We need a vacuum lifter for metal sheet, to hang on a workshop crane and load laser cutters and sheet racks. One person should be able to pick up a flat sheet, steer it across and set it down. Sheets run from 1,000 x 700 mm to 3,000 x 1,500 mm, up to 400 kg. We'd build about five a year, to order. It's a middle-priced product: no frills, but customers will judge us on safety.

The hook is a DIN 15401 single hook, up to No. 1.6, and 230 V 50 Hz single phase comes down with it. There's no compressed air. Keep the lifter itself under 125 kg and, with a sheet hanging, under 750 mm from sheet to top, because headroom is short. It should hang level when empty, within 2 degrees. Setting it for another sheet size must need no tools. Sheets aren't flat, so allow for a local 15 mm bump and slopes of 8 degrees. It should be ready a minute after switching on. Between jobs it stands on the floor in a 3.6 x 1.3 m bay, with whatever touches the sheet at least 80 mm off the ground.

Safety: the grip must be three times the load at the weakest vacuum we allow for lifting. If the power goes, it must warn at once and still hold twice the load for five minutes, so the sheet can be lowered. Nobody should be able to drop a sheet with one hand or by knocking a button. The operator has to work from beyond the end of a 3 m sheet, not beside it.

## Design

**What the load asks for**

The sheet weighs 400 x 9.81 = 3.9 kN. With about 100 kg of lifter the hook sees roughly 5 kN. The grip has to reach three times 3.9 kN, or 11.8 kN, at the weakest permitted vacuum, which I set at -0.6 bar.

Six gripping points on three crossarms would leave 1,209 mm between arms under a long sheet; four arms cut that to 806 mm. Sag goes with the fourth power of the span, so three arms would let thin sheet sag about five times as much. I take four arms with two cups each. Cups of 200 mm, sealing on about 190, give 8 x 28,350 mm² x 0.06 MPa = 13.6 kN, or 3.5 times the load. Cups sealing on 150 mm would reach only 8.5 kN. Each cup carries 490 N.

**One beam that is also the reserve**

A ladder frame of two 60 x 60 x 3 tubes needs about an eighth more steel than one 80 x 80 x 4 tube, for about a sixth less section modulus. Every arm would also need two slides and two clamps. So it is one beam. Sealed at both ends, its 2,826 mm of tube hold 14.6 litres, and no separate tank is needed. I make it of 304, because the inside of a tank can't be painted and the outside is a sliding face.

With the outer arms at 1,209 mm and the inner ones at 600, the payload bends the beam at the saddle's middle by 981 x (989 + 380) = 1.34 kN·m. Over 27,800 mm³ that is 48 MPa. The arms are 40 x 40 x 3 in S235: 490 N at 418 mm over 4,670 mm³ gives 44 MPa.

A 12 mm plate takes the hook in a 60 x 108 eye with 32 mm of steel above it. It stands on two saddles 440 mm apart. Each saddle is drawn down on a welded cradle under the beam by four M8 screws. The cheeks are 1 mm lower than the beam, so the screws clamp the tube and not the cheeks. The beam isn't drilled for this, and the tank stays tight.

**Setting it by hand**

Arms slide on the beam, cup holders on the arms, all square tube on square tube with 2 mm of play. Star knobs press captive brass pads on the inner tube. The sleeves carry the load; the knobs only stop creep. Screw heads, welded lugs and the neighbouring saddle or sleeve end the travels. The inner arms run from 300 to 600 mm from the middle, the outer ones from 708 to 1,209, the holders from 200 to 455. Each cup has its own shut-off valve. At their closest, the four inner cups cover 800 x 600 mm, which suits the smallest sheet.

**Following a sheet that isn't flat**

A single sprung stem over each cup would stack its travel under the arm and cost headroom. I put four 8 mm shoulder screws at the corners of a guide plate, so that the upper springs stand beside the arm. The guide plate hangs on a ball that tilts 10 degrees each way.

Four upper springs of 3.3 N/mm work against one lower spring of 13 N/mm, 26.2 N/mm together. A free cup hangs 5 mm low and has 20 mm of landing stroke. The lifter's weight, 1,010 N, gives 38.5 mm of squash shared among eight cups. With a 15 mm bump under one cup the lifter tips a little: that cup takes up to 16 of its 20 mm, and by the springs alone the next one along the beam would barely touch or, with the arms far apart or close together, stand a millimetre or so clear. But the rubber lips reach 5.5 mm below the ribs that carry the sheet. I estimate that 40 N bends a lip flat, and the lifter's weight puts 1,010 / 8 = 126 N on a cup on average. So the loaded cups sink by about 5 mm, and the next lip still presses on the sheet. The payload draws a cup down by about 24 mm; at 25 the washers land on solid stop tubes.

**Air, and what happens when the power goes**

With mains but no compressed air, an ejector is out. A dry vane pump of 5 m³/h stands on rubber mounts on a folded shelf. Drawing the tank to -0.8 bar, with the pump's limit at -0.85, takes 14.6 / 83 x ln(0.85 / 0.05) = 0.5 minute. Compressing the air at constant temperature takes at most 0.37 bar x 1.39 l/s = 51 W. The motor gives 250 W, or 0.85 N·m at 2,800 rpm, and the rest covers friction and losses.

A non-return valve sits on an elbow at the tank's port, so a leak at the pump can't empty it. The release valve is bistable: it keeps its place without current, so a power cut keeps the grip. A filter between cups and valve guards the spool. A small battery feeds a buzzer, which sounds when the mains fails or the vacuum is weaker than -0.6 bar while gripping. Release needs two buttons, 300 mm between centres, pressed together through a two-hand relay.

**Reaching past a 3 m sheet**

The handle rises at 45 degrees from the beam's right end and puts its bar 1,535 mm from the hook, 35 mm past the sheet's end. It weighs about 3 kg. To balance it, the beam runs 350 mm further to the left: 3.2 kg at 1,425 mm against 3 kg at roughly 1,500.

Mains stays at the lifting head; only a 12 V cable and a thin gauge hose run to the handle, sliding in clips on the right arms. The 12 mm hoses to the outer arms pass through wide clips on the leg frames, and their slack stands in an arch above each outer manifold.

**Standing on the floor**

A separate stand would take up the bay and get lost. Two leg frames slide on the beam instead. Each has two legs on a common 22 mm C45 shaft, pinned up or down by one ring pin. Feet down, the shaft's pin hole is the weak section: 253 N x 63 mm / 455 mm³ = 35 MPa parked. A single leg landing with 1.5 kN gives about 200 MPa, where bright-drawn C45 yields at around 400.

**Making five a year**

Nothing here pays for a mould or die. Tubes are sawn and drilled, plates laser-cut, and round pieces turned. Manifolds and distributor are milled from 6061. Welded steel is powder-coated with threads and seats plugged. Pump, valves, seals, knobs, enclosures and fittings are bought.

The tank is welded, tapped and leak-tested first. Then the head goes on, and from each end an inner arm, a leg frame and an outer arm, before the end stops. Hoses and handle come last. A lip seal changes with one band clamp. Both box lids come off without carrying wires.

**Check against the brief**

- Payload 400 kg: met with all eight cups, by the grip and bending above (304 yields at about 210 MPa, S235 at 235), so for sheets longer than about 1.62 m. Welds and swivels must still be worked out. Shorter sheets use four cups, and I rate those at 200 kg. That is a shortfall for short, thick plate. A question to the buyer: do you have plate under 1.62 m that weighs more than 200 kg? It would need larger inner cups, and springs to suit.
- Sheet sizes: met, with cups spanning 800 x 600 to 2,618 x 1,110 mm.
- Grip: met, 3.5 times the load at -0.6 bar.
- Own mass: 103 kg by estimate; to be weighed.
- Height: met, 655 mm of 750, and 680 with the cups drawn right down.
- Bay: met, 3,226 x 1,110 mm of 3,600 x 1,300, with the holders right out.
- Floor clearance: missed at worst. It is 95 mm under a level free cup, with the beam settled in the leg frames' play, but a cup left tipped by 10 degrees reaches 17 mm lower, under the 80 asked, and rocking takes more. The legs must be longer.
- Slope: met, 10 degrees for 8.
- Bump: to be tested with the bought lip seal. The stroke is enough for a single high spot, but the cup next to it relies on its lip to close a gap of a millimetre or so, and the lip's stiffness is an estimate.
- No tools: met. The leg frames must be moved before the outer arms can use their whole range.
- Hook and supply: met, by the eye's size and a 230 V pump and charger.
- Level: about 1 degree by estimate; to be tested.
- Ready in a minute: half a minute calculated; to be tested.
- Five minutes without power: to be tested. Twice the load needs -0.35 bar, so from -0.6 all leaks together may pass 14.6 x 0.25 / 5 = 0.73 litres of free air a minute.
- Warning: met, as losing the mains drops the contactor, which sets off the battery-fed buzzer.
- Release: met at the handle against one hand, by 276 mm between button faces where ISO 13851 asks 260; missed at the shut-off valves. One of them shut by mistake vents its cup, and the sheet still holds; at worst, with four cups in use, two of them on a diagonal then carry it all, with 1.7 times the grip they need; but one hand could drop the sheet by shutting several in turn, or by opening the valve of an unused cup, which lets air into all the others. Each shut-off valve needs a catch that locks it open and shut, and that takes a second hand to free. Changing sheet size then takes longer. A plain catch beside the 46 mm handle won't do, as one hand could hold it off and turn the valve. Still to be worked out is a place for its release beyond that hand's reach, clear of the hoses and of the arms' travel. Nothing senses that the sheet has landed, so two deliberate hands can still drop it; I must ask the buyer whether release should wait for a slack hook. A hand and elbow of one arm can span the buttons, so they need shields.
- Operator's place: met, but by only 35 mm, and with a 3 m sheet centred under the hook. Further off centre, its end passes the bar, so the stem must be longer.
- One person: to be tried at the handle with a 400 kg sheet.
- Price: not costed.

The 2 mm of play lets an unevenly loaded arm roll slightly, and the parked lifter rock a little on its legs. That stays open: how far both move, and whether the sleeves need adjustable guide pads, must be worked out before release.

The catches, the longer legs and handle stem, and the button shields aren't in the model below yet, and I won't release it without them. The buyer's answer on short plate must come first too, as the brief asks for 400 kg and larger cups would change the springs; the model still has the 200 mm inner cups and the springs described above.

design.py (build123d, millimetres) builds the pieces and their assembly, and ends with product, the parts list, where each made piece names the folder of its shop programs. Its other words: bodies: what moves as one, the first standing still; joins: how the copies of a body hold; joints: a tree, each at 0 in the pose drawn; stops: copies that meet at the end of a range; followers: pushed along until they touch; springs: their two ends; cables: drawn only; order: each copy with the way it comes from, and how far; show: about six seconds of the product at work; stands: false if it is held, hung or bolted down; mounted: what a wall, door or bench holds; carries: the load of its use; yearly: how many are made in a year; spec: the ratings, loads, sizes and flows of such a product; drives: what moves each axis; tools: tool points with their payload. Part 1 of 4:

FILE: design.py
"""Crane-hung vacuum lifter for metal sheet: one beam, four sliding arms, eight sprung cups, two pairs of parking legs, and a handle with the controls."""
from math import acos, atan2, cos, hypot, radians, sin, sqrt, tan

from build123d import *


# ---- Threads and standard parts
PITCH = {4: 0.7, 5: 0.8, 6: 1, 8: 1.25, 10: 1.5}  # ISO 261 coarse
CLEAR = {4: 4.5, 5: 5.5, 6: 6.6, 8: 9}  # ISO 273 medium
TAP_ROOM = {4: 2, 5: 3, 6: 3, 8: 4}  # drilled past a blind thread
PORT, PORT_PITCH, PORT_DRILL = 13.16, 1.337, 11.8  # ISO 228 G1/4
PORT_MALE, PORT_FEMALE, PORT_BORE, PORT_HEX = 8, 10, 8, 19
CAP_HEAD = {4: (7, 3), 5: (8.5, 4), 6: (10, 5), 8: (13, 6)}  # ISO 4762: head, key
BUTTON_HEAD = {4: (7.6, 2.2, 2.5), 5: (9.5, 2.75, 3)}  # ISO 7380: head, height, key
SUNK_HEAD = 2.24  # ISO 10642: head over thread
WELD_NUT_FLATS, WELD_NUT_H, WELD_NUT_HOLE, WELD_PILOT = 11, 5, 8, 0.6  # DIN 929 M6
WASHER_D, WASHER_BORE, WASHER_T = 16, 8.4, 1.6  # ISO 7089 M8
NUT_FLATS, LOCK_NUT_H = 10, 7  # ISO 7040 M6
HOSE, SENSE_HOSE, CONNECTOR_L, CONNECTOR_SOCKET = 12, 6, 23, 16
ELBOW_MALE, FITTING_ARM, NIPPLE_L = 22, 17, 30
CLIP_W, CLIP_FOOT, CLIP_WALL, CLIP_REACH, CLIP_BORE, LEAD_BORE = 12, 2.5, 2, 14, 16, 9.5  # P-clips
CLIP_SCREW, CLIP_SCREW_L, CLIP_THREAD, CLIP_DRILL = 4, 10, 8.6, 9.8
FEED_CLIP_BORE, FEED_CLIP_REACH, FEED_LAY = 32, 24, 7  # the outer feeds' clips; the hose lies so far beside and below their middle
CLIP_H, FEED_CLIP_H = CLIP_BORE / 2 + CLIP_WALL, FEED_CLIP_BORE / 2 + CLIP_WALL

# ---- Welded bosses: diameter, height, the hole in the tube, the length of the spigot in it
CLAMP_BOSS = (30, 12, 20.5, 0.6)
BALL_BOSS, PORT_BOSS = (16, 7.5, 12, 3.5), (25, 7, 18, 4)
BOSS_PLAY, BOSS_EDGE = 0.25, 1

# ---- Beam, which is also the vacuum tank
BEAM, BEAM_R, BEAM_Z = 80, 8, 167
BEAM_WALL, BEAM_END, CAP_T = 4, 1250, 12
BEAM_TAIL = 350  # the head sits off the middle: the beam runs on so much further to the left, and the empty lifter hangs level with its handle
TANK_PORT_X = 72
TANK_OUTLET_X = 130
STOP_SCREW, STOP_SCREW_L, STOP_THREAD = 6, 12, 14
LIMIT_X, STOP_BOSS_D, STOP_BOSS_L = 635, 14, 22  # keeps the inner arms within their hoses' reach
BEAM_TOP, BEAM_BOTTOM, END_STOP_X = BEAM_Z + BEAM / 2, BEAM_Z - BEAM / 2, BEAM_END - CAP_T / 2
TUBE_ENDS = (CAP_T - BEAM_END - BEAM_TAIL, BEAM_END - CAP_T)

# ---- Lifting head
SADDLE_X, SADDLE_L, SADDLE_W, SADDLE_T, SADDLE_R = 220, 100, 114, 8, 3
SADDLE_SCREW, SADDLE_SCREW_L, SADDLE_SCREW_X = 8, 25, 33
CHEEK_T, CHEEK_PLAY, CHEEK_GAP, CHEEK_THREAD = 12, 0.5, 1, 19
CRADLE_W, CRADLE_T = 92, 8
PLATE_W, PLATE_H, PLATE_TOP_R, PLATE_HEEL = 540, 440, 100, 18
PLATE_T, TAB_L, TAB_H, TAB_PLAY = 12, 60, 7, 0.4
EYE_W, EYE_L, EYE_CROWN = 60, 108, 32  # takes a DIN 15401 hook up to No. 1.6
ARCH_H, ARCH_R = 46, 10
SHELF_L, SHELF_OUT, SHELF_Z = 196, 118, 317
SHELF_T, SHELF_R, SHELF_FLANGE = 4, 4, 45
GROMMET_AT, GROMMET_HOLE, VALVE_HOLE = (174, 334), 14, 25
EARTH_AT, EARTH_SCREW, EARTH_SCREW_L, TOOTHED_T, LUG_T = (140, 410), 5, 10, 0.6, 1
LEAD_CLAMP_AT = (-140, 420)
PLATE_Z, CHEEK_H, CHEEK_Y = BEAM_TOP + SADDLE_T, BEAM - CHEEK_GAP, BEAM / 2 + CHEEK_PLAY + CHEEK_T / 2
SADDLE_HOLES = [(x, y) for y in (-CHEEK_Y, CHEEK_Y) for x in (-SADDLE_SCREW_X, SADDLE_SCREW_X)]

# ---- Sleeves, arms and clamps
SLEEVE, SLEEVE_WALL, SLEEVE_R, ARM_SLEEVE_L, LEG_SLEEVE_L = 90, 4, 8, 60, 38
ARM, ARM_R, ARM_L, INNER_X, OUTER_X = 40, 6, 1000, 360, 1075
ARM_WALL, ARM_STOP_Y, LUG_Y, LUG_W, LUG_L, LUG_H = 3, 490, 165, 20, 10, 6
PLUG_T, PLUG_EDGE = 5, 1
PLUG_SHANK, PLUG_PLAY, PLUG_R = 20, 3, 4  # clears the least bore of EN 10219 tube and its seam, which lies uppermost
HOLDER, HOLDER_L, CUP_Y = 50, 60, 440
KNOB_D, KNOB_H, KNOB_THREAD, KNOB_STUD = 40, 25, 10, 20  # like DIN 6336
PAD_D, PAD_T, PAD_EDGE = 20, 4, 0.5
SLEEVE_Z = BEAM_TOP + SLEEVE_WALL - SLEEVE / 2
ARM_Z = SLEEVE_Z - SLEEVE / 2 - ARM / 2
HOLDER_Z = ARM_Z + ARM / 2 + SLEEVE_WALL - HOLDER / 2

# ---- Manifolds and shut-off valves
MANIFOLD_W, MANIFOLD_L, MANIFOLD_H, MANIFOLD_AXIS, MANIFOLD_FEED_Y = 32, 80, 25, 14, -18
MANIFOLD_SCREWS, MANIFOLD_SCREW, MANIFOLD_SCREW_L = [(10.5, 21), (-10.5, -1)], 4, 30
BASE_W, BASE_L, BASE_T, BASE_R = 36, 60, 6, 3
PORT_EDGE = 0.5
TAP_BALL_AT, TAP_L, TAP_BALL, TAP_STEM, TAP_WING = 44, 66, 16, 7, 46
MANIFOLD_CLIP = (-10.5, 26)
MANIFOLD_Z = SLEEVE_Z + SLEEVE / 2 + BASE_T

# ---- Cups
LIP_D, LIP_EDGE, LIP_LAND, LIP_ROOT_Z, LIP_CROWN = 200, 1.5, 3, 12.5, 1
CUP_D, CUP_T, CUP_Z, CUP_EDGE, CUP_PORT_X = 144, 15, 9, 0.5, -56
COLLAR_T, BEAD_W, BEAD_H, BAND_W, BAND_T = 2.5, 3, 2, 9, 0.7
SEAL_FLOOR, RIB_H, RIB_W, RIB_RADII, RIB_GAP, SEAL_HOLE = 2, 1.5, 3, (12, 23, 34, 45, 66), 4, 10
BAND_SQUEEZE, SPRING_SEAT_W, SPRING_SEAT_DEPTH = 0.4, 6, 5
STRAINER_D, STRAINER_T, STRAINER_TIGHT = 18, 1, 0.1
STEM_D, STEM_L, STEM_SQUARE, STEM_HEAD, STEM_HEAD_H = 8, 110, 80, 13, 5.5
STEM, STEM_IN, STEM_THREAD, STEM_DRILL, STEM_KEY = 6, 9, 10.5, 12, 4
CUP_TOP = CUP_Z + CUP_T
STEM_HEAD_Z = CUP_TOP + STEM_L
STEM_HOLES = [(x * STEM_SQUARE / 2, y * STEM_SQUARE / 2) for x, y in ((1, 1), (-1, 1), (-1, -1), (1, -1))]

# ---- Cup suspension
# Four upper springs of 3.3 N/mm work against one lower spring of 13 N/mm, and all stay seated over the whole travel. As drawn a cup bears 125 N of the lifter.
# A free cup hangs 5 lower, so it has 20 of stroke for landing, and meets its stop only at 520 N. Its share of the payload, 490 N, draws it down by 24.
GUIDE, GUIDE_T, GUIDE_R, GUIDE_Z = 100, 5, 10, 62
GUIDE_NOTCH_R, GUIDE_PILOT = 16, 22
RISE, DROP, TILT = 15, 25, 10
BUSH_SEAT, BUSH_TIGHT, BUSH_BORE, BUSH_EDGE, BUSH_FLANGE, BUSH_FLANGE_T = 11, 0.04, 8.8, 0.4, 15, 2
STOP_TUBE_D, STOP_TUBE_WALL = 10, 0.8
UPPER_WIRE, UPPER_D, UPPER_COILS, UPPER_FREE = 1.8, 14.6, 15.5, 79.5
LOWER_WIRE, LOWER_D, LOWER_COILS, LOWER_FREE = 4.5, 55, 2.5, 69
BALL_D, BALL_Z, BALL_FLAT, BALL_NECK = 17.9, 53, 6.5, 9
BALL_KEY, BALL_KEY_PLAY, BALL_KEY_DEPTH, BALL_KEY_DRILL = 5, 0.1, 5, 7  # takes an ISO 2936 key
BALL_COLLAR, BALL_COLLAR_T, BALL_THREAD, BALL_THREAD_L, BALL_RELIEF, BALL_RELIEF_L = 13, 2, 8, 11, 6.2, 2
SEAT_D, SEAT_BORE, SEAT_SPIGOT_H, SEAT_PLAY, SEAT_EDGE = 44, 18, 2, 0.3, 0.5
SEAT_THROAT, SEAT_THROAT_L, SEAT_MOUTH = 13.5, 1, 18.7
SEAT_PCD, SEAT_SCREW, SEAT_SCREW_L, COVER_T, INSERT_D, INSERT_T = 31, 4, 30, 4, 17, 4
COVER_Z = CUP_TOP + RISE
SEAT_Z = COVER_Z + COVER_T
SEAT_H = GUIDE_Z - SEAT_Z
SEAT_HOLES = [(SEAT_PCD / 2 * cos(radians(a)), SEAT_PCD / 2 * sin(radians(a))) for a in (0, 120, 240)]
BALL_SHOULDER = HOLDER_Z - HOLDER / 2 - BALL_BOSS[1] - BALL_Z
UPPER_Z = GUIDE_Z + GUIDE_T + BUSH_FLANGE_T
LOWER_Z = CUP_TOP - SPRING_SEAT_DEPTH
UPPER_L, LOWER_L = STEM_HEAD_Z - WASHER_T - UPPER_Z, GUIDE_Z - LOWER_Z

# ---- Parking legs
LEG_X, LEG_Y, LEG_REACH, LEG_TAIL, FOOT_D, FOOT_T = 850, 238, 202, 20, 60, 4
PIPE, PIVOT_L, PIN_Y, PIN_L = 42.4, 350, -130, 50
CORE_PLAY, CROSS_HOLE, PIN_D, PIN_HOLE = 0.2, 6.2, 8, 8.3
PIPE_WALL, SHAFT_PLAY, SHAFT_EDGE, LEG_SCREW, LEG_SCREW_L = 3.2, 0.25, 0.5, 6, 50
SHAFT_D = 22  # 455 mm3 are left at the pin's hole: 35 MPa parked, 195 MPa when a leg lands with 1.5 kN
PIVOT_FLANGE, PIVOT_FLANGE_T, SPACER_D = 40, 4, 25
PIPE_SEAT = 37.5  # bored for bushes and cores; it cleans up the widest bore of EN 10219 pipe, and its seam
PIVOT_BUSH_L, PIVOT_TIGHT, PIVOT_EDGE, SHAFT_L = 25, 0.1, 1, 526
SPACER_WALL, END_PLAY, LEG_CLIP_Y, LEG_CLIP_SCREW_L = 1.2, 0.6, 2, 6
SHAFT_HOLE, SPACER_L = SHAFT_D + SHAFT_PLAY, LEG_Y - (PIVOT_L + PIPE) / 2 - PIVOT_FLANGE_T - END_PLAY
CORE_D, PIVOT_Z = PIPE_SEAT - CORE_PLAY, SLEEVE_Z - SLEEVE / 2 - PIPE / 2

# ---- Pump, along its shaft
PUMP_Y, PUMP_SHAFT_H, PUMP_FEET_X, PUMP_FEET_Y = -72, 63, (4, 75), 40
HOOD_X, HOOD_END, HOOD_D, FRAME_END, FRAME_D, FIN_D, COWL_X, COWL_END, COWL_D = -80, -17, 118, 92, 100, 122, 99, 155, 116
TERMINAL_X, TERMINAL_L, TERMINAL_H, TERMINAL_Z, TERMINAL_OUT = 50, 78, 74, 5, 88
PUMP_IN, PUMP_OUT, SILENCER_D, SILENCER_L = (-28, 13), (-28, -28), 34, 36
PUMP_SOCKET_L, PUMP_PIPE_L = 33, 90
MOUNT_D, MOUNT_H, MOUNT_STUD = 20, 15, 12
HEAD_D, END_PLATE_X, CYLINDER_X, SHIELD_X, FRAME_X = 104, -56, -49, -19, -8
CYLINDER_BORE, ECCENTRIC, ROTOR_D, VANE_T, VANE_H, VANE_ROOT = 59, 3.4, 52, 3, 15, 10
STATOR_D, STATOR_BORE, STATOR_X, STATOR_L, MOTOR_SHAFT, FAN_X = 90, 50.6, 12, 60, 12, 111
BEARING_D, BEARING_W, BEARING_RACE, BEARINGS_X = 32, 10, 22, (-15, 88)  # 6201
PUMP_PASSAGES, DIVIDER_Z, GASKET_T, SHAFT_FLAT = [(-18, 33), (-18, -33)], -8, 1, 5
HOOD_SCREWS, COVER_SCREWS = [(22, 28), (22, -28)], [(-12, DIVIDER_Z), (24, DIVIDER_Z)]
HEAD_BOLTS, TIE_BOLTS = [(39, 3), (17, 35), (-39, 3), (17, -35)], [(37, 37), (-37, 37), (-37, -37), (37, -37)]
COWL_LUGS, TERMINAL_SCREWS, TERMINAL_LID_T, SHIELD_T = (70, 160, 250, 340), (63, 59), 5, 10
PUMP_Z = SHELF_Z + MOUNT_H + PUMP_SHAFT_H
PUMP_FEET = [(x, PUMP_Y + y) for x in PUMP_FEET_X for y in (-PUMP_FEET_Y, PUMP_FEET_Y)]

# ---- Filter, release valve and distributor
FILTER_X, FILTER_W, FILTER_DROP, FILTER_COLLAR, FILTER_BOWL, FILTER_H = -66, 34, 28, 48, 22, 100
FILTER_SCREWS = 18
VALVE_X, VALVE_Z, VALVE_L, VALVE_H, VALVE_OUT, VALVE_BASE_T, VALVE_A = 209, 268, 82, 54, 64, 10, (-48, 10)
VALVE_P_X, SPOOL_AT, SPOOL_D, SPOOL_TRAVEL, VALVE_SCREWS = -8, (-30, -6), 12, 10, [(-22, 18), (22, 18)]
COIL_L, SOCKET_D, SOCKET_H, VALVE_PLUG_H, VALVE_PLUG_L = 19, 12, 8, 22, 22  # M12, IEC 61076-2-101
DISTRIBUTOR_L, DISTRIBUTOR_W, DISTRIBUTOR_H, DISTRIBUTOR_PORTS = 60, 30, 56, (-13, 13)
CUP_GALLERY, VALVE_GALLERY, CUP_GALLERY_L = 20, 44, 49  # heights of the distributor's two galleries; the lower is blind
CHECK_L = 33
SOCKET_AT = ((VALVE_L - COIL_L) / 2, -(VALVE_BASE_T + VALVE_OUT) / 2, VALVE_H / 2)
FILTER_Y = PUMP_Y + PUMP_IN[0]
FILTER_HOLES = [(FILTER_X + x, FILTER_Y) for x in (-FILTER_SCREWS / 2, FILTER_SCREWS / 2)]

# ---- Switch box, behind the lifting plate
BOX_SCREW_X, BOX_SCREW_Z = 109, 481
BOX_W, BOX_H, BOX_DEPTH, BOX_WALL, LID_H, BOX_POST, BOX_THREAD, BOX_MOUNT_V = 240, 250, 130, 3, 20, 18, 15, -54
RAIL_V, RAIL_W, RAIL_L, RAIL_H, RAIL_SCREWS = 42, 11, 226, 7.5, 150  # EN 60715
MODULES = {"Terminals": (96, 24, 60, 62), "Motor breaker": (58, 45, 90, 78), "Contactor": (11, 45, 58, 58), "Control terminals": (-27, 26, 70, 60),
           "Relay": (-54, 22.5, 100, 92), "Charger": (-91, 40, 90, 100)}  # place, width, height, depth
BATTERY_L, BATTERY_W, BATTERY_H, BATTERY_TABS, BATTERY_U = 97, 43, 52, 6, -5  # sealed lead block, 12 V 1.2 Ah
STRAP_W, STRAP_T, STRAP_SCREWS = 20, 1, 115
GLANDS_AT, SWITCH_AT = {"control": (-26, 92), "motor": (-38, 58), "valve": (-72, 42), "earth": (-22, 26)}, (-82, 88)  # right wall: height, depth
INLET_AT, MAIN_SWITCH_AT, VENT_AT = (-22, 65), (-78, 68), (75, 30)  # left wall and floor
INLET_FLANGE, INLET_SCREWS, INLET_BODY, INLET_BACK = 62, 47, 43, 22
SHROUD_D, SHROUD_BORE, SHROUD_L, INLET_KEY, INLET_PINS, LIVE_PIN, EARTH_PIN = 43.5, 37.9, 37, 5, 17.5, 5, 7  # IEC 60309-2, 16 A 2P+E 6 h
SWITCH_L, TEE_DEPTH, TEE_L, CAM_BLOCK, CAM_BLOCK_L = 45, 21, 36, 44, 40
BOX_CORNER_V = BOX_H / 2 - (BOX_W / 2 - BOX_SCREW_X)
BOX_Z, BATTERY_V = BOX_SCREW_Z - BOX_CORNER_V, BOX_WALL + (BATTERY_H - BOX_H) / 2
BOX_CORNERS = [(u, v) for v in (BOX_CORNER_V, -BOX_CORNER_V) for u in (-BOX_SCREW_X, BOX_SCREW_X)]
BOX_MOUNTS = [(u, v) for v in (BOX_CORNER_V, BOX_MOUNT_V) for u in (-BOX_SCREW_X, BOX_SCREW_X)]
BOX_BOSSES = [(u, RAIL_V) for u in (-RAIL_SCREWS / 2, RAIL_SCREWS / 2)] + [(BATTERY_U + u, BATTERY_V) for u in (-STRAP_SCREWS / 2, STRAP_SCREWS / 2)]

# ---- Handle with the controls, beyond the end of a 3 m sheet
HANDLE_FOOT_T, HANDLE_SCREW, HANDLE_SCREW_L, HANDLE_SCREWS, HANDLE_THREAD, HANDLE_DRILL, HANDLE_VENT = 6, 6, 12, 56, 7.5, 9, 6
HANDLE, HANDLE_WALL, HANDLE_R, HANDLE_L, HANDLE_ANGLE = 30, 2, 4, 380, 45
BAR_D, BAR_L, GRIP_D, GRIP_L, GRIP_TIGHT = 25, 600, 32, 110, 0.6
CONSOLE_T, CONSOLE_R, GAUGE_V, GAUGE_EAR, CONSOLE_HOLE = 2, 8, 85, 70, 24
CONTROL_W, CONTROL_H, CONTROL_DEPTH, CONTROL_LID_H, CONTROL_POST, CONTROL_GLAND = 360, 80, 70, 15, 12, (75, 26)
PANEL_HOLE, PANEL_DEPTH, PANEL_PITCH, BLOCK_W, BLOCK_L = 22, 38, 50, 30, 44  # IEC 60947-5-1
# The release buttons' faces are 276 apart; ISO 13851 asks 260
PANEL = {name: (k - 3) * PANEL_PITCH for k, name in enumerate(("Release button-1", "Grip button-1", "Lamp-1", "Stop button-1", "Alarm-1", "Start button-1", "Release button-2"))}
HANDLE_HOLES = [(x * HANDLE_SCREWS / 2, y * HANDLE_SCREWS / 2) for x in (-1, 1) for y in (-1, 1)]
CONTROL_CORNERS = [(u * (CONTROL_W / 2 - 8), v * (CONTROL_H / 2 - 8)) for u in (-1, 1) for v in (-1, 1)]

# ---- Holes of the lifting plate, from the middle of its base
BOX_HOLES = [(x, BOX_Z + y - PLATE_Z) for x, y in BOX_MOUNTS]
VALVE_HOLES = [(VALVE_X + x, VALVE_Z + z - PLATE_Z) for x, z in VALVE_SCREWS]
EARTH_HOLE, LEAD_CLAMP_HOLE = [(x, z - PLATE_Z) for x, z in (EARTH_AT, LEAD_CLAMP_AT)]

UP = (Align.CENTER, Align.CENTER, Align.MIN)
DOWN = (Align.CENTER, Align.CENTER, Align.MAX)
CUT = Mode.SUBTRACT
EAST, WEST, BACK, FRONT, ABOVE, BELOW = (1, 0, 0), (-1, 0, 0), (0, 1, 0), (0, -1, 0), (0, 0, 1), (0, 0, -1)
SIDES = (-1, 1)


# ================================================================ features that several pieces share

def half_section(*corners):
    """A sketch of (radius, z) corners, to be revolved about Z."""
    with BuildSketch(Plane.XZ) as section:
        Polygon(*corners, align=None)
    return section.sketch


def along_x(*corners):
    """A sketch of (x, radius) corners, to be revolved about X."""
    with BuildSketch() as section:
        Polygon(*corners, align=None)
    return section.sketch


def square_tube(plane, size, wall, radius):
    with BuildSketch(plane) as section:
        RectangleRounded(size, size, radius)
        RectangleRounded(size - 2 * wall, size - 2 * wall, radius - wall, mode=CUT)
    return section.sketch


def ring(plane, outside, inside):
    with BuildSketch(plane) as section:
        Circle(outside / 2)
        if inside:
            Circle(inside / 2, mode=CUT)
    return section.sketch


def hexagon(plane, flats):
    with BuildSketch(plane) as section:
        RegularPolygon(flats / 2, 6, major_radius=False)
    return section.sketch


def facing(origin, z_dir, x_dir=None):
    return Plane(origin=origin, x_dir=x_dir, z_dir=z_dir).location


def point_length(drill, angle=118):
    return drill / 2 / tan(radians(angle / 2))


class TappedHole(BasePartObject):
    """A blind tapped hole along -Z: the thread, the drilled hole under it and the drill's point."""

    def __init__(self, d, thread, drilled):
        core = d - PITCH[d]
        section = half_section((0, 0), (0, -drilled - point_length(core)), (core / 2, -drilled), (core / 2, -thread), (d / 2, -thread), (d / 2, 0))
        super().__init__(Solid.revolve(section.face(), 360, Axis.Z), mode=CUT)


class PortThread(BasePartObject):
    """The thread of a G1/4 port along -Z, with its lead-in."""

    def __init__(self, depth=PORT_FEMALE):
        section = half_section((0, 0), (0, -depth), (PORT / 2, -depth), (PORT / 2, -PORT_EDGE), (PORT / 2 + PORT_EDGE, 0))
        super().__init__(Solid.revolve(section.face(), 360, Axis.Z), mode=CUT)


def boss(sizes, thread):
    """Stands on z = 0, with its spigot below; tapped through once it is welded."""
    d, height, hole, spigot_l = sizes
    spigot = (hole - BOSS_PLAY) / 2
    with BuildPart() as part:
        revolve(half_section((0, -spigot_l), (spigot, -spigot_l), (spigot, 0), (d / 2, 0), (d / 2, height - BOSS_EDGE), (d / 2 - BOSS_EDGE, height), (0, height)), Axis.Z)
        Hole(thread / 2)
    return part.part


# ================================================================ beam and lifting head

PORT_SEATS = [facing((TANK_PORT_X, -BEAM / 2, 0), FRONT, WEST), facing((0, 0, -BEAM / 2), BELOW), facing((TANK_OUTLET_X, BEAM / 2, 0), BACK)]  # pump, drain, outlet
STOP_SEATS = [*(facing((side * LIMIT_X, 0, -BEAM / 2), BELOW) for side in SIDES), facing((-END_STOP_X, 0, BEAM / 2), ABOVE)]


def make_beam():
    with BuildPart() as beam:
        extrude(square_tube(Plane.YZ.offset(TUBE_ENDS[0]), BEAM, BEAM_WALL, BEAM_R), TUBE_ENDS[1] - TUBE_ENDS[0])
        with Locations(*PORT_SEATS):
            Cylinder(PORT_BOSS[2] / 2, 2 * BEAM_WALL, align=DOWN, mode=CUT)
        with Locations(*STOP_SEATS):
            Cylinder((STOP_BOSS_D + BOSS_PLAY) / 2, 2 * BEAM_WALL, align=DOWN, mode=CUT)
    return beam.part


def make_port_boss():
    return boss(PORT_BOSS, PORT)


def make_stop_boss():
    """Welded flush in the beam's wall; its thread is blind, so that the tank stays tight."""
    with BuildPart() as stud:
        Cylinder(STOP_BOSS_D / 2, STOP_BOSS_L, align=DOWN)
        TappedHole(STOP_SCREW, STOP_THREAD, STOP_THREAD + TAP_ROOM[STOP_SCREW])
    return stud.part


def make_end_cap():
    with BuildPart() as cap:
        with BuildSketch():
            RectangleRounded(BEAM, BEAM, BEAM_R)
        extrude(amount=CAP_T)
    return cap.part


def make_handle_cap():
    """Its threads are blind, so that the tank stays tight."""
    with BuildPart() as cap:
        add(make_end_cap())
        with Locations(facing((0, BEAM / 2, CAP_T / 2), BACK)):
            TappedHole(STOP_SCREW, STOP_THREAD, STOP_THREAD + TAP_ROOM[STOP_SCREW])
        with Locations(*[(x, y, CAP_T) for x, y in HANDLE_HOLES]):
            TappedHole(HANDLE_SCREW, HANDLE_THREAD, HANDLE_DRILL)
    return cap.part


def make_lifting_plate():
    """Two feet with tabs, the arch between them, flanks tangent to the crown, and the eye."""
    crown = PLATE_H - PLATE_TOP_R
    rise = crown - PLATE_HEEL
    slant = acos(PLATE_TOP_R / hypot(PLATE_W / 2, rise)) - atan2(rise, PLATE_W / 2)
    x, y = PLATE_TOP_R * cos(slant), crown + PLATE_TOP_R * sin(slant)
    with BuildPart() as plate:
        with BuildSketch():
            with BuildLine():
                Polyline((-x, y), (-PLATE_W / 2, PLATE_HEEL), (-PLATE_W / 2, 0), (PLATE_W / 2, 0), (PLATE_W / 2, PLATE_HEEL), (x, y))
                ThreePointArc((x, y), (0, PLATE_H), (-x, y))
            make_face()
            RectangleRounded(2 * SADDLE_X - SADDLE_L, 2 * ARCH_H, ARCH_R, mode=CUT)
            with Locations((-SADDLE_X, -TAB_H / 2), (SADDLE_X, -TAB_H / 2)):
                Rectangle(TAB_L, TAB_H)
            with Locations((0, PLATE_H - EYE_CROWN - EYE_L / 2)):
                SlotOverall(EYE_L, EYE_W, rotation=90, mode=CUT)
        extrude(amount=PLATE_T, dir=ABOVE)
        with Locations((VALVE_X + VALVE_P_X, VALVE_Z + SPOOL_AT[1] - PLATE_Z)):  # passes the valve's tank connector
            Hole(VALVE_HOLE / 2)
        with Locations((GROMMET_AT[0], GROMMET_AT[1] - PLATE_Z)):  # passes the motor cable
            Hole(GROMMET_HOLE / 2)
        with Locations(*BOX_HOLES, *VALVE_HOLES):
            Hole(CLEAR[5] / 2)
        with Locations(EARTH_HOLE):  # earth screw, with its seat kept bare
            Hole(EARTH_SCREW / 2)
        with Locations(facing((*LEAD_CLAMP_HOLE, 0), BELOW)):
            TappedHole(CLIP_SCREW, CLIP_THREAD, CLIP_DRILL)
    return plate.part


def make_saddle_plate():
    with BuildPart() as saddle:
        with BuildSketch():
            RectangleRounded(SADDLE_L, SADDLE_W, SADDLE_R)
            Rectangle(TAB_L + TAB_PLAY, PLATE_T + TAB_PLAY, mode=CUT)  # takes the lifting plate's tab
        extrude(amount=SADDLE_T)
        with Locations(*SADDLE_HOLES):
            Hole(CLEAR[SADDLE_SCREW] / 2)
    return saddle.part


def make_cradle_cheek():
    with BuildPart() as cheek:
        Box(SADDLE_L, CHEEK_H, CHEEK_T, align=UP)
        with Locations(*[facing((x, CHEEK_H / 2, CHEEK_T / 2), (0, 1, 0)) for x in (-SADDLE_SCREW_X, SADDLE_SCREW_X)]):
            TappedHole(SADDLE_SCREW, CHEEK_THREAD, CHEEK_THREAD + TAP_ROOM[SADDLE_SCREW])
    return cheek.part


def make_cradle_floor():
    with BuildPart() as floor:
        Box(SADDLE_L, CRADLE_W, CRADLE_T, align=UP)
    return floor.part


def make_pump_shelf():
    """Its top is z = 0, and the flange's back, which is welded to the lifting plate, y = 0."""
    with BuildPart() as shelf:
        with BuildSketch(Plane.YZ.offset(-SHELF_L / 2)) as section:
            Polygon((0, 0), (-SHELF_OUT, 0), (-SHELF_OUT, -SHELF_T), (-SHELF_T, -SHELF_T), (-SHELF_T, -SHELF_FLANGE), (0, -SHELF_FLANGE), align=None)
            fillet(section.vertices().sort_by_distance((-SHELF_T, -SHELF_T, 0))[0], SHELF_R)
            fillet(section.vertices().group_by(Axis.X)[-1].sort_by(Axis.Y)[-1], SHELF_R + SHELF_T)
        extrude(amount=SHELF_L)
        fillet(shelf.edges().filter_by(Axis.Z).group_by(Axis.Y)[0], SHELF_R)
        with Locations((0, PLATE_T / 2)):
            with Locations(*PUMP_FEET):
                Hole(CLEAR[6] / 2)
            with Locations(*FILTER_HOLES):
                Hole(CLEAR[4] / 2)
    return shelf.part


# ================================================================ arms

def beam_sleeve(length):
    """Slides on the beam; the pad of its clamp lies in the hole at +Y."""
    with BuildPart() as sleeve:
        extrude(square_tube(Plane.YZ, SLEEVE, SLEEVE_WALL, SLEEVE_R), length / 2, both=True)
        with Locations(facing((0, SLEEVE / 2, 0), (0, 1, 0))):
            Cylinder(CLAMP_BOSS[2] / 2, 2 * SLEEVE_WALL, align=DOWN, mode=CUT)
    return sleeve.part


def make_arm_sleeve():
    return beam_sleeve(ARM_SLEEVE_L)


def make_clamp_boss():
    return boss(CLAMP_BOSS, KNOB_THREAD)


def make_arm():
    with BuildPart() as arm:
        extrude(square_tube(Plane.XZ, ARM, ARM_WALL, ARM_R), ARM_L / 2, both=True)
        with Locations(*[(0, side * ARM_STOP_Y, -ARM / 2) for side in SIDES]):  # for the stop screws
            Cylinder(CLEAR[STOP_SCREW] / 2, 2 * ARM_WALL, align=UP, mode=CUT)
    return arm.part


def make_stop_lug():
    with BuildPart() as lug:
        Box(LUG_W, LUG_L, LUG_H)
    return lug.part


def make_arm_plug():
    """Its shank points to -Z and lies on the arm's floor, at -Y; it is the nut of the holder's stop screw."""
    inside = ARM - 2 * ARM_WALL
    with BuildPart() as plug:
        with BuildSketch():
            RectangleRounded(ARM, ARM, ARM_R)
        extrude(amount=PLUG_T)
        chamfer(plug.edges().group_by(Axis.Z)[-1], PLUG_EDGE)
        with BuildSketch():
            with Locations((0, -PLUG_PLAY / 2)):
                RectangleRounded(inside - PLUG_PLAY, inside - PLUG_PLAY, PLUG_R)
        extrude(amount=-PLUG_SHANK)
        chamfer(plug.edges().group_by(Axis.Z)[0], PLUG_EDGE)
        with Locations(facing((0, -inside / 2, ARM_STOP_Y - ARM_L / 2), FRONT)):
            TappedHole(STOP_SCREW, STOP_THREAD, STOP_THREAD + TAP_ROOM[STOP_SCREW])
    return plug.part


def make_manifold_base():
    with BuildPart() as base:
        with BuildSketch():
            RectangleRounded(BASE_W, BASE_L, BASE_R)
        extrude(amount=BASE_T)
        with Locations(*MANIFOLD_SCREWS):
            Hole(MANIFOLD_SCREW / 2)
    return base.part


def make_manifold():
    """The feed passes along X; the two shut-off valves screw into its ends."""
    ends = [facing((0, side * MANIFOLD_L / 2, MANIFOLD_AXIS), (0, side, 0)) for side in (-1, 1)]
    feeds = [facing((side * MANIFOLD_W / 2, MANIFOLD_FEED_Y, MANIFOLD_AXIS), (side, 0, 0)) for side in (-1, 1)]
    with BuildPart() as block:
        Box(MANIFOLD_W, MANIFOLD_L, MANIFOLD_H, align=UP)
        with Locations(ends[0], feeds[0]):
            Cylinder(PORT_DRILL / 2, MANIFOLD_L, align=DOWN, mode=CUT)
        with Locations(*ends, *feeds):
            PortThread()
        with Locations(*MANIFOLD_SCREWS):
            Hole(CLEAR[MANIFOLD_SCREW] / 2)
        with Locations((*MANIFOLD_CLIP, MANIFOLD_H)):
            TappedHole(CLIP_SCREW, CLIP_THREAD, CLIP_THREAD + TAP_ROOM[CLIP_SCREW])
    return block.part


def make_pad():
    with BuildPart() as pad:
        Cylinder(PAD_D / 2, PAD_T, align=UP)
        chamfer(pad.edges().filter_by(GeomType.CIRCLE), PAD_EDGE)
    return pad.part


def make_knob():
    """The tip of its stud is the origin."""
    top = KNOB_STUD + KNOB_H
    with BuildPart() as knob:
        with Locations((0, 0, top)):
            Cylinder(KNOB_D / 2, 15, align=DOWN)
        fillet(knob.edges().filter_by(GeomType.CIRCLE), 6)
        with PolarLocations(KNOB_D / 2 + 3.5, 7):
            Hole(6)
        revolve(half_section((0, 0), (4.2, 0), (KNOB_THREAD / 2, 0.8), (KNOB_THREAD / 2, KNOB_STUD), (8, KNOB_STUD), (10, top - 14), (0, top - 14)), Axis.Z)
    return knob.part


# ================================================================ cup holders and cups

def make_holder_sleeve():
    with BuildPart() as sleeve:
        extrude(square_tube(Plane.XZ, HOLDER, SLEEVE_WALL, SLEEVE_R), HOLDER_L / 2, both=True)
        with Locations(facing((HOLDER / 2, 0, 0), (1, 0, 0))):
            Cylinder(CLAMP_BOSS[2] / 2, 2 * SLEEVE_WALL, align=DOWN, mode=CUT)
        with Locations((0, 0, -HOLDER / 2)):  # for the ball boss
            Cylinder(BALL_BOSS[2] / 2, 2 * SLEEVE_WALL, align=UP, mode=CUT)
    return sleeve.part


def make_ball_boss():
    return boss(BALL_BOSS, BALL_THREAD)


def make_ball_stem():
    """The ball's centre is the origin."""
    radius, tip = BALL_D / 2, BALL_SHOULDER + BALL_THREAD_L
    flat, waist = sqrt(radius**2 - BALL_FLAT**2), sqrt(radius**2 - (BALL_NECK / 2) ** 2)
    lead = (BALL_THREAD - BALL_RELIEF) / 2
    with BuildPart() as stem:
        with BuildSketch(Plane.XZ):
            with BuildLine():
                ThreePointArc((flat, -BALL_FLAT), (radius, 0), (BALL_NECK / 2, waist))
                Polyline((BALL_NECK / 2, waist), (BALL_NECK / 2, BALL_SHOULDER - BALL_COLLAR_T - 1), (BALL_COLLAR / 2, BALL_SHOULDER - BALL_COLLAR_T + 1),
                         (BALL_COLLAR / 2, BALL_SHOULDER), (BALL_RELIEF / 2, BALL_SHOULDER), (BALL_RELIEF / 2, BALL_SHOULDER + BALL_RELIEF_L),
                         (BALL_THREAD / 2, BALL_SHOULDER + BALL_RELIEF_L), (BALL_THREAD / 2, tip - lead), (BALL_RELIEF / 2, tip), (0, tip),
                         (0, -BALL_FLAT), (flat, -BALL_FLAT))
            make_face()
        revolve(axis=Axis.Z)
        floor = BALL_KEY_DRILL - BALL_FLAT
        revolve(half_section((0, -BALL_FLAT), (BALL_KEY / 2, -BALL_FLAT), (BALL_KEY / 2, floor), (0, floor + point_length(BALL_KEY))), Axis.Z, mode=CUT)
        extrude(hexagon(Plane.XY.offset(-BALL_FLAT), BALL_KEY + BALL_KEY_PLAY), BALL_KEY_DEPTH, mode=CUT)
    return stem.part


def make_swivel_seat():
    """The ball comes in from below and hangs in the spherical seat; the spigot centres it in the guide plate."""
    centre, radius, spigot, top = BALL_Z - SEAT_Z, SEAT_BORE / 2, (GUIDE_PILOT - SEAT_PLAY) / 2, SEAT_H + SEAT_SPIGOT_H
    throat = (SEAT_THROAT / 2, centre + sqrt(radius**2 - (SEAT_THROAT / 2) ** 2))
    with BuildPart() as seat:
        with BuildSketch(Plane.XZ):
            with BuildLine():
                RadiusArc((radius, centre), throat, -radius)
                Polyline(throat, (SEAT_THROAT / 2, throat[1] + SEAT_THROAT_L), (SEAT_MOUTH / 2, top), (spigot - SEAT_EDGE, top), (spigot, top - SEAT_EDGE), (spigot, SEAT_H),
                         (SEAT_D / 2 - SEAT_EDGE, SEAT_H), (SEAT_D / 2, SEAT_H - SEAT_EDGE), (SEAT_D / 2, SEAT_EDGE), (SEAT_D / 2 - SEAT_EDGE, 0),
                         (radius + SEAT_EDGE, 0), (radius, SEAT_EDGE), (radius, centre))
            make_face()
        revolve(axis=Axis.Z)
        with Locations(*SEAT_HOLES):
            Hole(CLEAR[SEAT_SCREW] / 2)
    return seat.part


def make_swivel_cover():
    with BuildPart() as cover:
        Cylinder(SEAT_D / 2, COVER_T, align=UP)
        with Locations(*[facing((x, y, 0), (0, 0, -1)) for x, y in SEAT_HOLES]):
            CounterSinkHole(CLEAR[SEAT_SCREW] / 2, SUNK_HEAD * SEAT_SCREW / 2, counter_sink_angle=90)
    return cover.part


def make_swivel_insert():
    with BuildPart() as insert:
        Cylinder(INSERT_D / 2, INSERT_T, align=UP)
    return insert.part


def make_guide_plate():
    with BuildPart() as plate:
        with BuildSketch():
            RectangleRounded(GUIDE, GUIDE, GUIDE_R)
            with PolarLocations(-CUP_PORT_X, 4):  # notches for the hose connector and the arm's stop screws
                Circle(GUIDE_NOTCH_R, mode=CUT)
        extrude(amount=GUIDE_T)
        Hole(GUIDE_PILOT / 2)
        with Locations(*[(x, y, GUIDE_T) for x, y in STEM_HOLES]):
            CounterSinkHole(BUSH_SEAT / 2, BUSH_SEAT / 2 + BUSH_EDGE, counter_sink_angle=90)
        with Locations(*SEAT_HOLES):
            Hole(SEAT_SCREW / 2)
    return plate.part


def make_guide_bush():
    """Short and wide enough that four stems can't bind. Its flange seats the upper spring and the stop tube."""
    foot, bore = (BUSH_SEAT + BUSH_TIGHT) / 2, BUSH_BORE / 2
    with BuildPart() as bush:
        revolve(half_section((bore, -GUIDE_T), (foot - BUSH_EDGE, -GUIDE_T), (foot, 1 - GUIDE_T), (foot, 0), (BUSH_FLANGE / 2, 0),
                             (BUSH_FLANGE / 2, BUSH_FLANGE_T), (bore, BUSH_FLANGE_T)), Axis.Z)
    return bush.part


def make_stop_tube():
    """Floats on the stem inside the upper spring; the washer lands on it before the spring is solid."""
    with BuildPart() as tube:
        extrude(ring(Plane.XY, STOP_TUBE_D, STOP_TUBE_D - 2 * STOP_TUBE_WALL), UPPER_L - DROP)
    return tube.part


def make_stem():
    """A shoulder screw; the shoulder, at z = 0, seats on the cup plate and sets height, squareness and preload."""
    r, top = STEM_D / 2, STEM_L + STEM_HEAD_H
    with BuildPart() as stem:
        revolve(half_section(*shank(STEM, STEM_IN), (STEM / 2, 0), (r, 0), (r, STEM_L), (STEM_HEAD / 2, STEM_L), (STEM_HEAD / 2, top - 0.6), (STEM_HEAD / 2 - 0.6, top), (0, top)), Axis.Z)
        extrude(hexagon(Plane.XY.offset(top), STEM_KEY), -3.3, mode=CUT)
    return stem.part


def make_upper_spring():
    with BuildPart() as spring:
        extrude(ring(Plane.XY, UPPER_D, UPPER_D - 2 * UPPER_WIRE), UPPER_L)
    return spring.part


def make_lower_spring():
    with BuildPart() as spring:
        extrude(ring(Plane.XY, LOWER_D, LOWER_D - 2 * LOWER_WIRE), LOWER_L)
    return spring.part


def make_cup_plate():
    rim, neck = CUP_D / 2, CUP_D / 2 - BEAD_W
    with BuildPart() as plate:
        revolve(half_section((0, 0), (rim - CUP_EDGE, 0), (rim, CUP_EDGE), (rim, CUP_T - BEAD_H), (neck, CUP_T - BEAD_H),
                             (neck, CUP_T - CUP_EDGE), (neck - CUP_EDGE, CUP_T), (0, CUP_T)), Axis.Z)
        with Locations(*[(x, y, CUP_T) for x, y in STEM_HOLES]):
            TappedHole(STEM, STEM_THREAD, STEM_DRILL)
        mean = LOWER_D - LOWER_WIRE  # the lower spring's seat
        extrude(ring(Plane.XY.offset(CUP_T), mean + SPRING_SEAT_W, mean - SPRING_SEAT_W), -SPRING_SEAT_DEPTH, mode=CUT)
        with Locations((CUP_PORT_X, 0, CUP_T)):
            Hole(PORT_DRILL / 2)
            PortThread()
        with Locations((CUP_PORT_X, 0, 0)):  # strainer seat
            Cylinder(STRAINER_D / 2, STRAINER_T, align=UP, mode=CUT)
    return plate.part


def make_lip_seal():
    """Wraps the cup plate, with a bead in its rebate. The lip stands on z = 0; ring ribs carry the sheet."""
    rim, collar, lip, under = CUP_D / 2, CUP_D / 2 + COLLAR_T, LIP_D / 2, CUP_Z - SEAL_FLOOR
    with BuildPart() as seal:
        with BuildSketch(Plane.XZ):
            with BuildLine():
                SagittaArc((collar, LIP_ROOT_Z), (lip, LIP_EDGE), LIP_CROWN)
                Polyline((lip, LIP_EDGE), (lip, 0), (lip - LIP_LAND, 0), (collar, under), (0, under), (0, CUP_Z), (rim, CUP_Z), (rim, CUP_TOP - BEAD_H),
                         (rim - BEAD_W, CUP_TOP - BEAD_H), (rim - BEAD_W, CUP_TOP), (collar, CUP_TOP), (collar, LIP_ROOT_Z))
            make_face()
        revolve(axis=Axis.Z)
        with BuildSketch(Plane.XY.offset(under)):
            for radius in reversed(RIB_RADII):
                Circle(radius + RIB_W / 2)
                Circle(radius - RIB_W / 2, mode=CUT)
            Rectangle(CUP_D, RIB_GAP, mode=CUT)
            Rectangle(RIB_GAP, CUP_D, mode=CUT)
        extrude(amount=-RIB_H)
        with Locations((CUP_PORT_X, 0, CUP_Z)):
            Hole(SEAL_HOLE / 2)
    return seal.part


def make_band_clamp():
    """Drawn up, so that it squeezes the seal's collar on the plate's rim."""
    inside = CUP_D + 2 * (COLLAR_T - BAND_SQUEEZE)
    with BuildPart() as band:
        extrude(ring(Plane.XY, inside + 2 * BAND_T, inside), BAND_W)
        with Locations((inside / 2 + 0.5, 0, BAND_W / 2)):
            Box(8, 16, BAND_W, align=(Align.MIN, Align.CENTER, Align.CENTER))
        extrude(hexagon(Plane((inside / 2 + 4.8, 8, BAND_W / 2), z_dir=(0, 1, 0)), 7), 6)
    return band.part


def make_strainer():
    with BuildPart() as strainer:
        Cylinder((STRAINER_D + STRAINER_TIGHT) / 2, STRAINER_T, align=UP)
        with GridLocations(3.2, 3.2, 3, 3):
            Box(2.6, 2.6, STRAINER_T, align=UP, mode=CUT)
    return strainer.part


# ================================================================ parking legs

def make_leg_sleeve():
    with BuildPart() as sleeve:
        add(beam_sleeve(LEG_SLEEVE_L))
        with Locations((0, LEG_CLIP_Y, SLEEVE / 2)):  # for the hose clip
            Cylinder(CLIP_SCREW / 2, SLEEVE_WALL, align=DOWN, mode=CUT)
    return sleeve.part


def make_pivot_tube():
    with BuildPart() as tube:
        extrude(ring(Plane.XZ, PIPE, PIPE - 2 * PIPE_WALL), PIVOT_L / 2, both=True)
        with Locations(*[facing((0, side * PIVOT_L / 2, 0), (0, side, 0)) for side in SIDES]):  # bored seats of the bushes
            Cylinder(PIPE_SEAT / 2, PIVOT_BUSH_L + PIVOT_EDGE, align=DOWN, mode=CUT)
        with Locations((0, PIN_Y)):
            Cylinder(PIN_HOLE / 2, 2 * PIPE, mode=CUT)
    return tube.part


def make_pivot_bush():
    """The flange stands on z = 0, the body goes down into the pivot tube."""
    body, bore, flange = (PIPE_SEAT + PIVOT_TIGHT) / 2, SHAFT_HOLE / 2, PIVOT_FLANGE / 2
    with BuildPart() as bush:
        revolve(half_section((bore + PIVOT_EDGE, -PIVOT_BUSH_L), (body - PIVOT_EDGE, -PIVOT_BUSH_L), (body, 2 * PIVOT_EDGE - PIVOT_BUSH_L), (body, 0),
                             (flange, 0), (flange, PIVOT_FLANGE_T), (bore, PIVOT_FLANGE_T), (bore, PIVOT_EDGE - PIVOT_BUSH_L)), Axis.Z)
    return bush.part


def make_leg_shaft():
    with BuildPart() as shaft:
        extrude(ring(Plane.XZ, SHAFT_D, 0), SHAFT_L / 2, both=True)
        chamfer(shaft.edges().filter_by(GeomType.CIRCLE), SHAFT_EDGE)
        with Locations((0, PIN_Y)):
            Cylinder(PIN_HOLE / 2, 2 * SHAFT_D, mode=CUT)
        with Locations((0, -LEG_Y), (0, LEG_Y)):
            Cylinder(CROSS_HOLE / 2, 2 * SHAFT_D, rotation=(0, 90, 0), mode=CUT)
    return shaft.part


def make_spacer():
    """Lies on the shaft between leg and pivot bush, and sets the end play."""
    with BuildPart() as spacer:
        extrude(ring(Plane.XY, SPACER_D, SPACER_D - 2 * SPACER_WALL), SPACER_L)
    return spacer.part


def make_leg():
    """The shaft passes along Y through the origin; the cross bolt comes from -X into a weld nut at +X."""
    with BuildPart() as leg:
        extrude(ring(Plane.XY.offset(-LEG_TAIL), PIPE, PIPE - 2 * PIPE_WALL), LEG_TAIL + LEG_REACH - FOOT_T)
        Cylinder(PIPE_SEAT / 2, 2 * LEG_TAIL, mode=CUT)  # the core's seat
        extrude(ring(Plane.XZ, SHAFT_HOLE, 0), PIPE, both=True, mode=CUT)
        extrude(ring(Plane.YZ, CLEAR[LEG_SCREW], 0), -PIPE, mode=CUT)
        extrude(ring(Plane.YZ, WELD_NUT_HOLE, 0), PIPE, mode=CUT)
    return leg.part


def make_leg_core():
    """Fills the leg's short end, so that the cross bolt clamps solid steel and is sheared, not bent."""
    with BuildPart() as core:
        Cylinder(CORE_D / 2, 2 * LEG_TAIL)
        chamfer(core.edges().sort_by(Axis.Z)[-1], SHAFT_EDGE)
        extrude(ring(Plane.XZ, SHAFT_HOLE, 0), CORE_D, both=True, mode=CUT)
        extrude(ring(Plane.YZ, CLEAR[LEG_SCREW], 0), CORE_D, both=True, mode=CUT)
    return core.part


def make_foot():
    with BuildPart() as foot:
        Cylinder(FOOT_D / 2, FOOT_T, align=UP)
    return foot.part


def make_ring_pin():
    """The head stands on z = 0; the pull ring lies over the side of the pivot tube."""
    r = PIN_D / 2
    with BuildPart() as pin:
        revolve(half_section((0, -PIN_L), (r - 1, -PIN_L), (r, 2 - PIN_L), (r, 0), (r + 2, 0), (r + 2, 7), (r + 1, 8), (0, 8)), Axis.Z)
        with Locations(Location((0, 0, 4), (0, 25, 0)) * Location((14, 0, 0))):
            Torus(14, 1.2)
    return pin.part


# ================================================================ handle

def make_handle_foot():
    with BuildPart() as foot:
        with BuildSketch():
            RectangleRounded(BEAM, BEAM, BEAM_R)
        extrude(amount=HANDLE_FOOT_T)
        with Locations(*HANDLE_HOLES):
            Hole(CLEAR[HANDLE_SCREW] / 2)
        Hole(HANDLE_VENT / 2)  # vents the stem while it is welded
    return foot.part


def make_handle_stem():
    """Lies along X; the bevelled end, at the origin, stands on the foot."""
    with BuildPart() as stem:
        extrude(square_tube(Plane.YZ.offset(HANDLE_L), HANDLE, HANDLE_WALL, HANDLE_R), -HANDLE_L - HANDLE)
        split(bisect_by=Plane.YZ.rotated((0, HANDLE_ANGLE, 0)))
    return stem.part


def make_handle_bar():
    with BuildPart() as bar:
        extrude(ring(Plane.YZ, BAR_D, BAR_D - 2 * HANDLE_WALL), BAR_L / 2, both=True)
    return bar.part


def make_console():
    """Shuts the stem and carries the control box; its ear takes the gauge."""
    with BuildPart() as console:
        with BuildSketch() as outline:
            Rectangle(CONTROL_W, CONTROL_H)
            Rectangle(GAUGE_EAR, GAUGE_V + GAUGE_EAR / 2, align=(Align.CENTER, Align.MIN))
            fillet(outline.vertices(), CONSOLE_R)
        extrude(amount=CONSOLE_T)
        with Locations(*CONTROL_CORNERS):
            Hole(CLEAR[4] / 2)
        with Locations(CONTROL_GLAND):
            Hole(CONSOLE_HOLE / 2)
        with Locations((0, GAUGE_V)):
            Hole(PORT / 2 + 0.4)
    return console.part


def make_handle_grip():
    """The bar's end lies on z = 0."""
    with BuildPart() as grip:
        with Locations((0, 0, 3)):
            Cylinder(GRIP_D / 2, GRIP_L + 3, align=DOWN)
        fillet(grip.edges().sort_by(Axis.Z)[-1], 4)
        Cylinder((BAR_D - GRIP_TIGHT) / 2, GRIP_L, align=DOWN, mode=CUT)
    return grip.part

# ================================================================ plumbing

def make_distributor():
    """The blind lower gallery gathers both halves of the beam, from below, and the gauge line, from behind, and leads to the filter at -X.
    The upper one takes the filtered air from -X through to the release valve."""
    end, drill = DISTRIBUTOR_L / 2, PORT_DRILL / 2
    with BuildPart() as block:
        Box(DISTRIBUTOR_L, DISTRIBUTOR_W, DISTRIBUTOR_H, align=UP)
        extrude(ring(Plane((0, 0, VALVE_GALLERY), z_dir=EAST), PORT_DRILL, 0), end, both=True, mode=CUT)
        with Locations(*[facing((side * end, 0, VALVE_GALLERY), (side, 0, 0)) for side in SIDES]):
            PortThread()
        with Locations(facing((-end, 0, CUP_GALLERY), WEST)):
            Cylinder(drill, CUP_GALLERY_L, align=DOWN, mode=CUT)
            PortThread()
        with Locations(facing((CUP_GALLERY_L - end, 0, CUP_GALLERY), EAST)):
            Cone(drill, 0, point_length(PORT_DRILL, 140), align=UP, mode=CUT)
        with Locations(*[facing((x, 0, 0), BELOW) for x in DISTRIBUTOR_PORTS]):
            Cylinder(drill, CUP_GALLERY, align=DOWN, mode=CUT)
            PortThread()
        with Locations(facing((DISTRIBUTOR_PORTS[1], DISTRIBUTOR_W / 2, CUP_GALLERY), BACK)):
            Cylinder(drill, DISTRIBUTOR_W / 2, align=DOWN, mode=CUT)
            PortThread()
    return block.part


def fitting(length, outside, hex_l, bore=PORT_BORE):
    """A G1/4 fitting: the thread points to -Z, then come a hexagon and a round body."""
    with BuildPart() as part:
        revolve(half_section((0, -PORT_MALE), (PORT / 2 - 0.8, -PORT_MALE), (PORT / 2, 0.8 - PORT_MALE), (PORT / 2, 0), (outside / 2, 0),
                             (outside / 2, length), (0, length)), Axis.Z)
        extrude(hexagon(Plane.XY, PORT_HEX), hex_l)
        if bore:
            Hole(bore / 2)
    return part.part


def push_in(hose):
    with BuildPart() as connector:
        add(fitting(CONNECTOR_L - 3, hose + 6.5, 7, hose - 3))
        with Locations((0, 0, CONNECTOR_L)):
            Cylinder(hose / 2 + 1.5, 3, align=DOWN)
            Cylinder(hose / 2 + 3, 1.5, align=DOWN)
            Cylinder(hose / 2 + 0.1, CONNECTOR_SOCKET, align=DOWN, mode=CUT)
    return connector.part


def make_hose_connector():
    return push_in(HOSE)


def make_gauge_line_connector():
    return push_in(SENSE_HOSE)


def make_blanking_plug():
    return fitting(5, 18, 5, 0)


def double_nipple(length, outside):
    with BuildPart() as nipple:
        add(fitting(length / 2, outside, 6))
        mirror(about=Plane.XY.offset(length / 2))
    return nipple.part


def make_nipple():
    return double_nipple(NIPPLE_L, 16)


def make_pump_pipe():
    return double_nipple(PUMP_PIPE_L, 14)


def socket_fitting(length):
    with BuildPart() as socket:
        add(fitting(length, 18, length - 6))
        with Locations((0, 0, length)):
            PortThread()
    return socket.part


def make_pump_socket():
    return socket_fitting(PUMP_SOCKET_L)


def make_non_return_valve():
    return socket_fitting(CHECK_L)


def make_relief_valve():
    with BuildPart() as valve:
        add(fitting(14, 15, 6, 0))
        with Locations((0, 0, -PORT_MALE)):
            Cylinder(PORT_BORE / 2, 12, align=UP, mode=CUT)
    return valve.part


def make_vent_silencer():
    with BuildPart() as silencer:
        add(fitting(18, 13, 4, 6))
    return silencer.part


def make_elbow():
    """Male end to -Z, female end to +X."""
    corner = Plane((0, 0, ELBOW_MALE), z_dir=(1, 0, 0))
    with BuildPart() as elbow:
        add(fitting(ELBOW_MALE, 17, 5, 0))
        with Locations(corner.location):
            Sphere(9.5)
            Cylinder(9.5, FITTING_ARM, align=UP)
            Cylinder(PORT_BORE / 2, FITTING_ARM, align=UP, mode=CUT)
        with Locations(corner.offset(FITTING_ARM).location):
            PortThread()
        with Locations((0, 0, -PORT_MALE)):
            Cylinder(PORT_BORE / 2, PORT_MALE + ELBOW_MALE + 3, align=UP, mode=CUT)
    return elbow.part


def make_relief_tee():
    """The suction line runs along Z; the relief valve screws in at -X."""
    mouths = [facing(Vector(way) * FITTING_ARM, way) for way in (WEST, ABOVE, BELOW)]
    with BuildPart() as tee:
        Box(21, 21, 21)
        with Locations(*mouths):
            Cylinder(9.5, FITTING_ARM, align=DOWN)
        with Locations(*mouths):
            Cylinder(PORT_BORE / 2, FITTING_ARM + 3, align=DOWN, mode=CUT)
            PortThread()
    return tee.part


def make_ball_valve():
    """Male end to -Z, female end to +Z, stem to +X."""
    stem = Plane((0, 0, TAP_BALL_AT), z_dir=(1, 0, 0))
    with BuildPart() as body:
        add(fitting(TAP_L, 17, 12, 0))
        revolve(half_section((0, 28), (8.5, 28), (13, 34), (13, 53), (9, 57), (0, 57)), Axis.Z)
        extrude(hexagon(Plane.XY.offset(TAP_L), PORT_HEX), -10)
        extrude(ring(stem, 13, 0), 19)
        Hole(PORT_BORE / 2)
        with Locations(stem.location):
            Sphere(TAP_BALL / 2 + 0.05, mode=CUT)
        extrude(ring(stem, TAP_STEM + 0.1, 0), 19, mode=CUT)
        with Locations((0, 0, TAP_L)):
            PortThread()
    return body.part


def make_valve_handle():
    """Ball, stem and butterfly handle, open; in the valve's coordinates."""
    stem = Plane((0, 0, TAP_BALL_AT), x_dir=(0, 0, 1), z_dir=(1, 0, 0))
    with BuildPart() as handle:
        with BuildSketch(stem.offset(19.2)):
            Ellipse(TAP_WING / 2, 7)
            Circle(9)
        extrude(amount=6)
        with BuildSketch(stem.offset(25.2)):
            SlotOverall(TAP_WING - 2, 4)
            Circle(6)
        extrude(amount=8)
        extrude(ring(stem, TAP_STEM, 0), 20)
        with Locations(stem.location):
            Sphere(TAP_BALL / 2)
        Hole(PORT_BORE / 2)
    return handle.part


def make_filter_head():
    """Hangs from z = 0 by two screws; the ports lie along X."""
    ports = [facing((side * FILTER_W / 2, 0, -FILTER_DROP), (side, 0, 0)) for side in (-1, 1)]
    with BuildPart() as head:
        Box(FILTER_W, 28, FILTER_DROP + 13, align=DOWN)
        fillet(head.edges().filter_by(Axis.Z), 3)
        revolve(half_section((0, -41), (FILTER_COLLAR / 2 - 3, -41), (FILTER_COLLAR / 2, -44), (FILTER_COLLAR / 2, -56), (FILTER_COLLAR / 2 - 5, -60), (0, -60)), Axis.Z)
        with Locations(*ports):
            PortThread()
            Cylinder(3, 14, align=DOWN, mode=CUT)
        with Locations((-5, 0, -FILTER_DROP), (5, 0, -FILTER_DROP)):
            Cylinder(3, 40, align=DOWN, mode=CUT)
        with Locations((-FILTER_SCREWS / 2, 0), (FILTER_SCREWS / 2, 0)):
            TappedHole(4, 10, 12)
    return head.part


def make_filter_bowl():
    with BuildPart() as bowl:
        with Locations((0, 0, -60)):
            Cylinder(FILTER_BOWL / 2, FILTER_H - 60, align=DOWN)
        fillet(bowl.edges().sort_by(Axis.Z)[0], 6)
        with Locations((0, 0, -60)):
            Cylinder(FILTER_BOWL / 2 - 2, FILTER_H - 66, align=DOWN, mode=CUT)
    return bowl.part


def make_valve_base():
    """The release valve's back lies on y = 0."""
    with BuildPart() as base:
        with BuildSketch(Plane.XZ):
            with Locations((0, 5)):
                RectangleRounded(VALVE_L - 6, VALVE_H + 10, 5)
        extrude(amount=VALVE_BASE_T)
        with Locations(facing((VALVE_P_X, 0, SPOOL_AT[1]), (0, 1, 0))):
            PortThread()
        with Locations(*[facing((x, 0, z), (0, 1, 0)) for x, z in VALVE_SCREWS]):
            Hole(5 / 2)
    return base.part


def make_valve_body():
    """3/2 spool valve: tank port behind, cup port at the left, vent below."""
    (y, z), (cup_y, cup_z), cup_x = SPOOL_AT, VALVE_A, VALVE_P_X + SPOOL_TRAVEL
    with BuildPart() as body:
        with Locations((-VALVE_L / 2, -VALVE_BASE_T, 0)):
            Box(VALVE_L - COIL_L, VALVE_OUT - VALVE_BASE_T, VALVE_H, align=(Align.MIN, Align.MAX, Align.CENTER))
        fillet(body.edges().filter_by(Axis.X).group_by(Axis.Y)[0], 3)
        extrude(ring(Plane((-24, y, z), z_dir=(1, 0, 0)), SPOOL_D + 0.06, 0), VALVE_L, mode=CUT)
        extrude(ring(Plane((VALVE_P_X, y, z), z_dir=(0, 1, 0)), 6, 0), -y, mode=CUT)
        with Locations(facing((-VALVE_L / 2, cup_y, cup_z), (-1, 0, 0))):
            PortThread()
            Cylinder(PORT_BORE / 2, VALVE_L / 2 + cup_x + 3, align=DOWN, mode=CUT)
        extrude(ring(Plane((cup_x, y, z), z_dir=(0, cup_y - y, cup_z - z)), 6, 0), hypot(cup_y - y, cup_z - z), mode=CUT)
        with Locations(facing((cup_x + SPOOL_TRAVEL, y, -VALVE_H / 2), (0, 0, -1))):
            PortThread()
            Cylinder(3, VALVE_H / 2 + z, align=DOWN, mode=CUT)
    return body.part
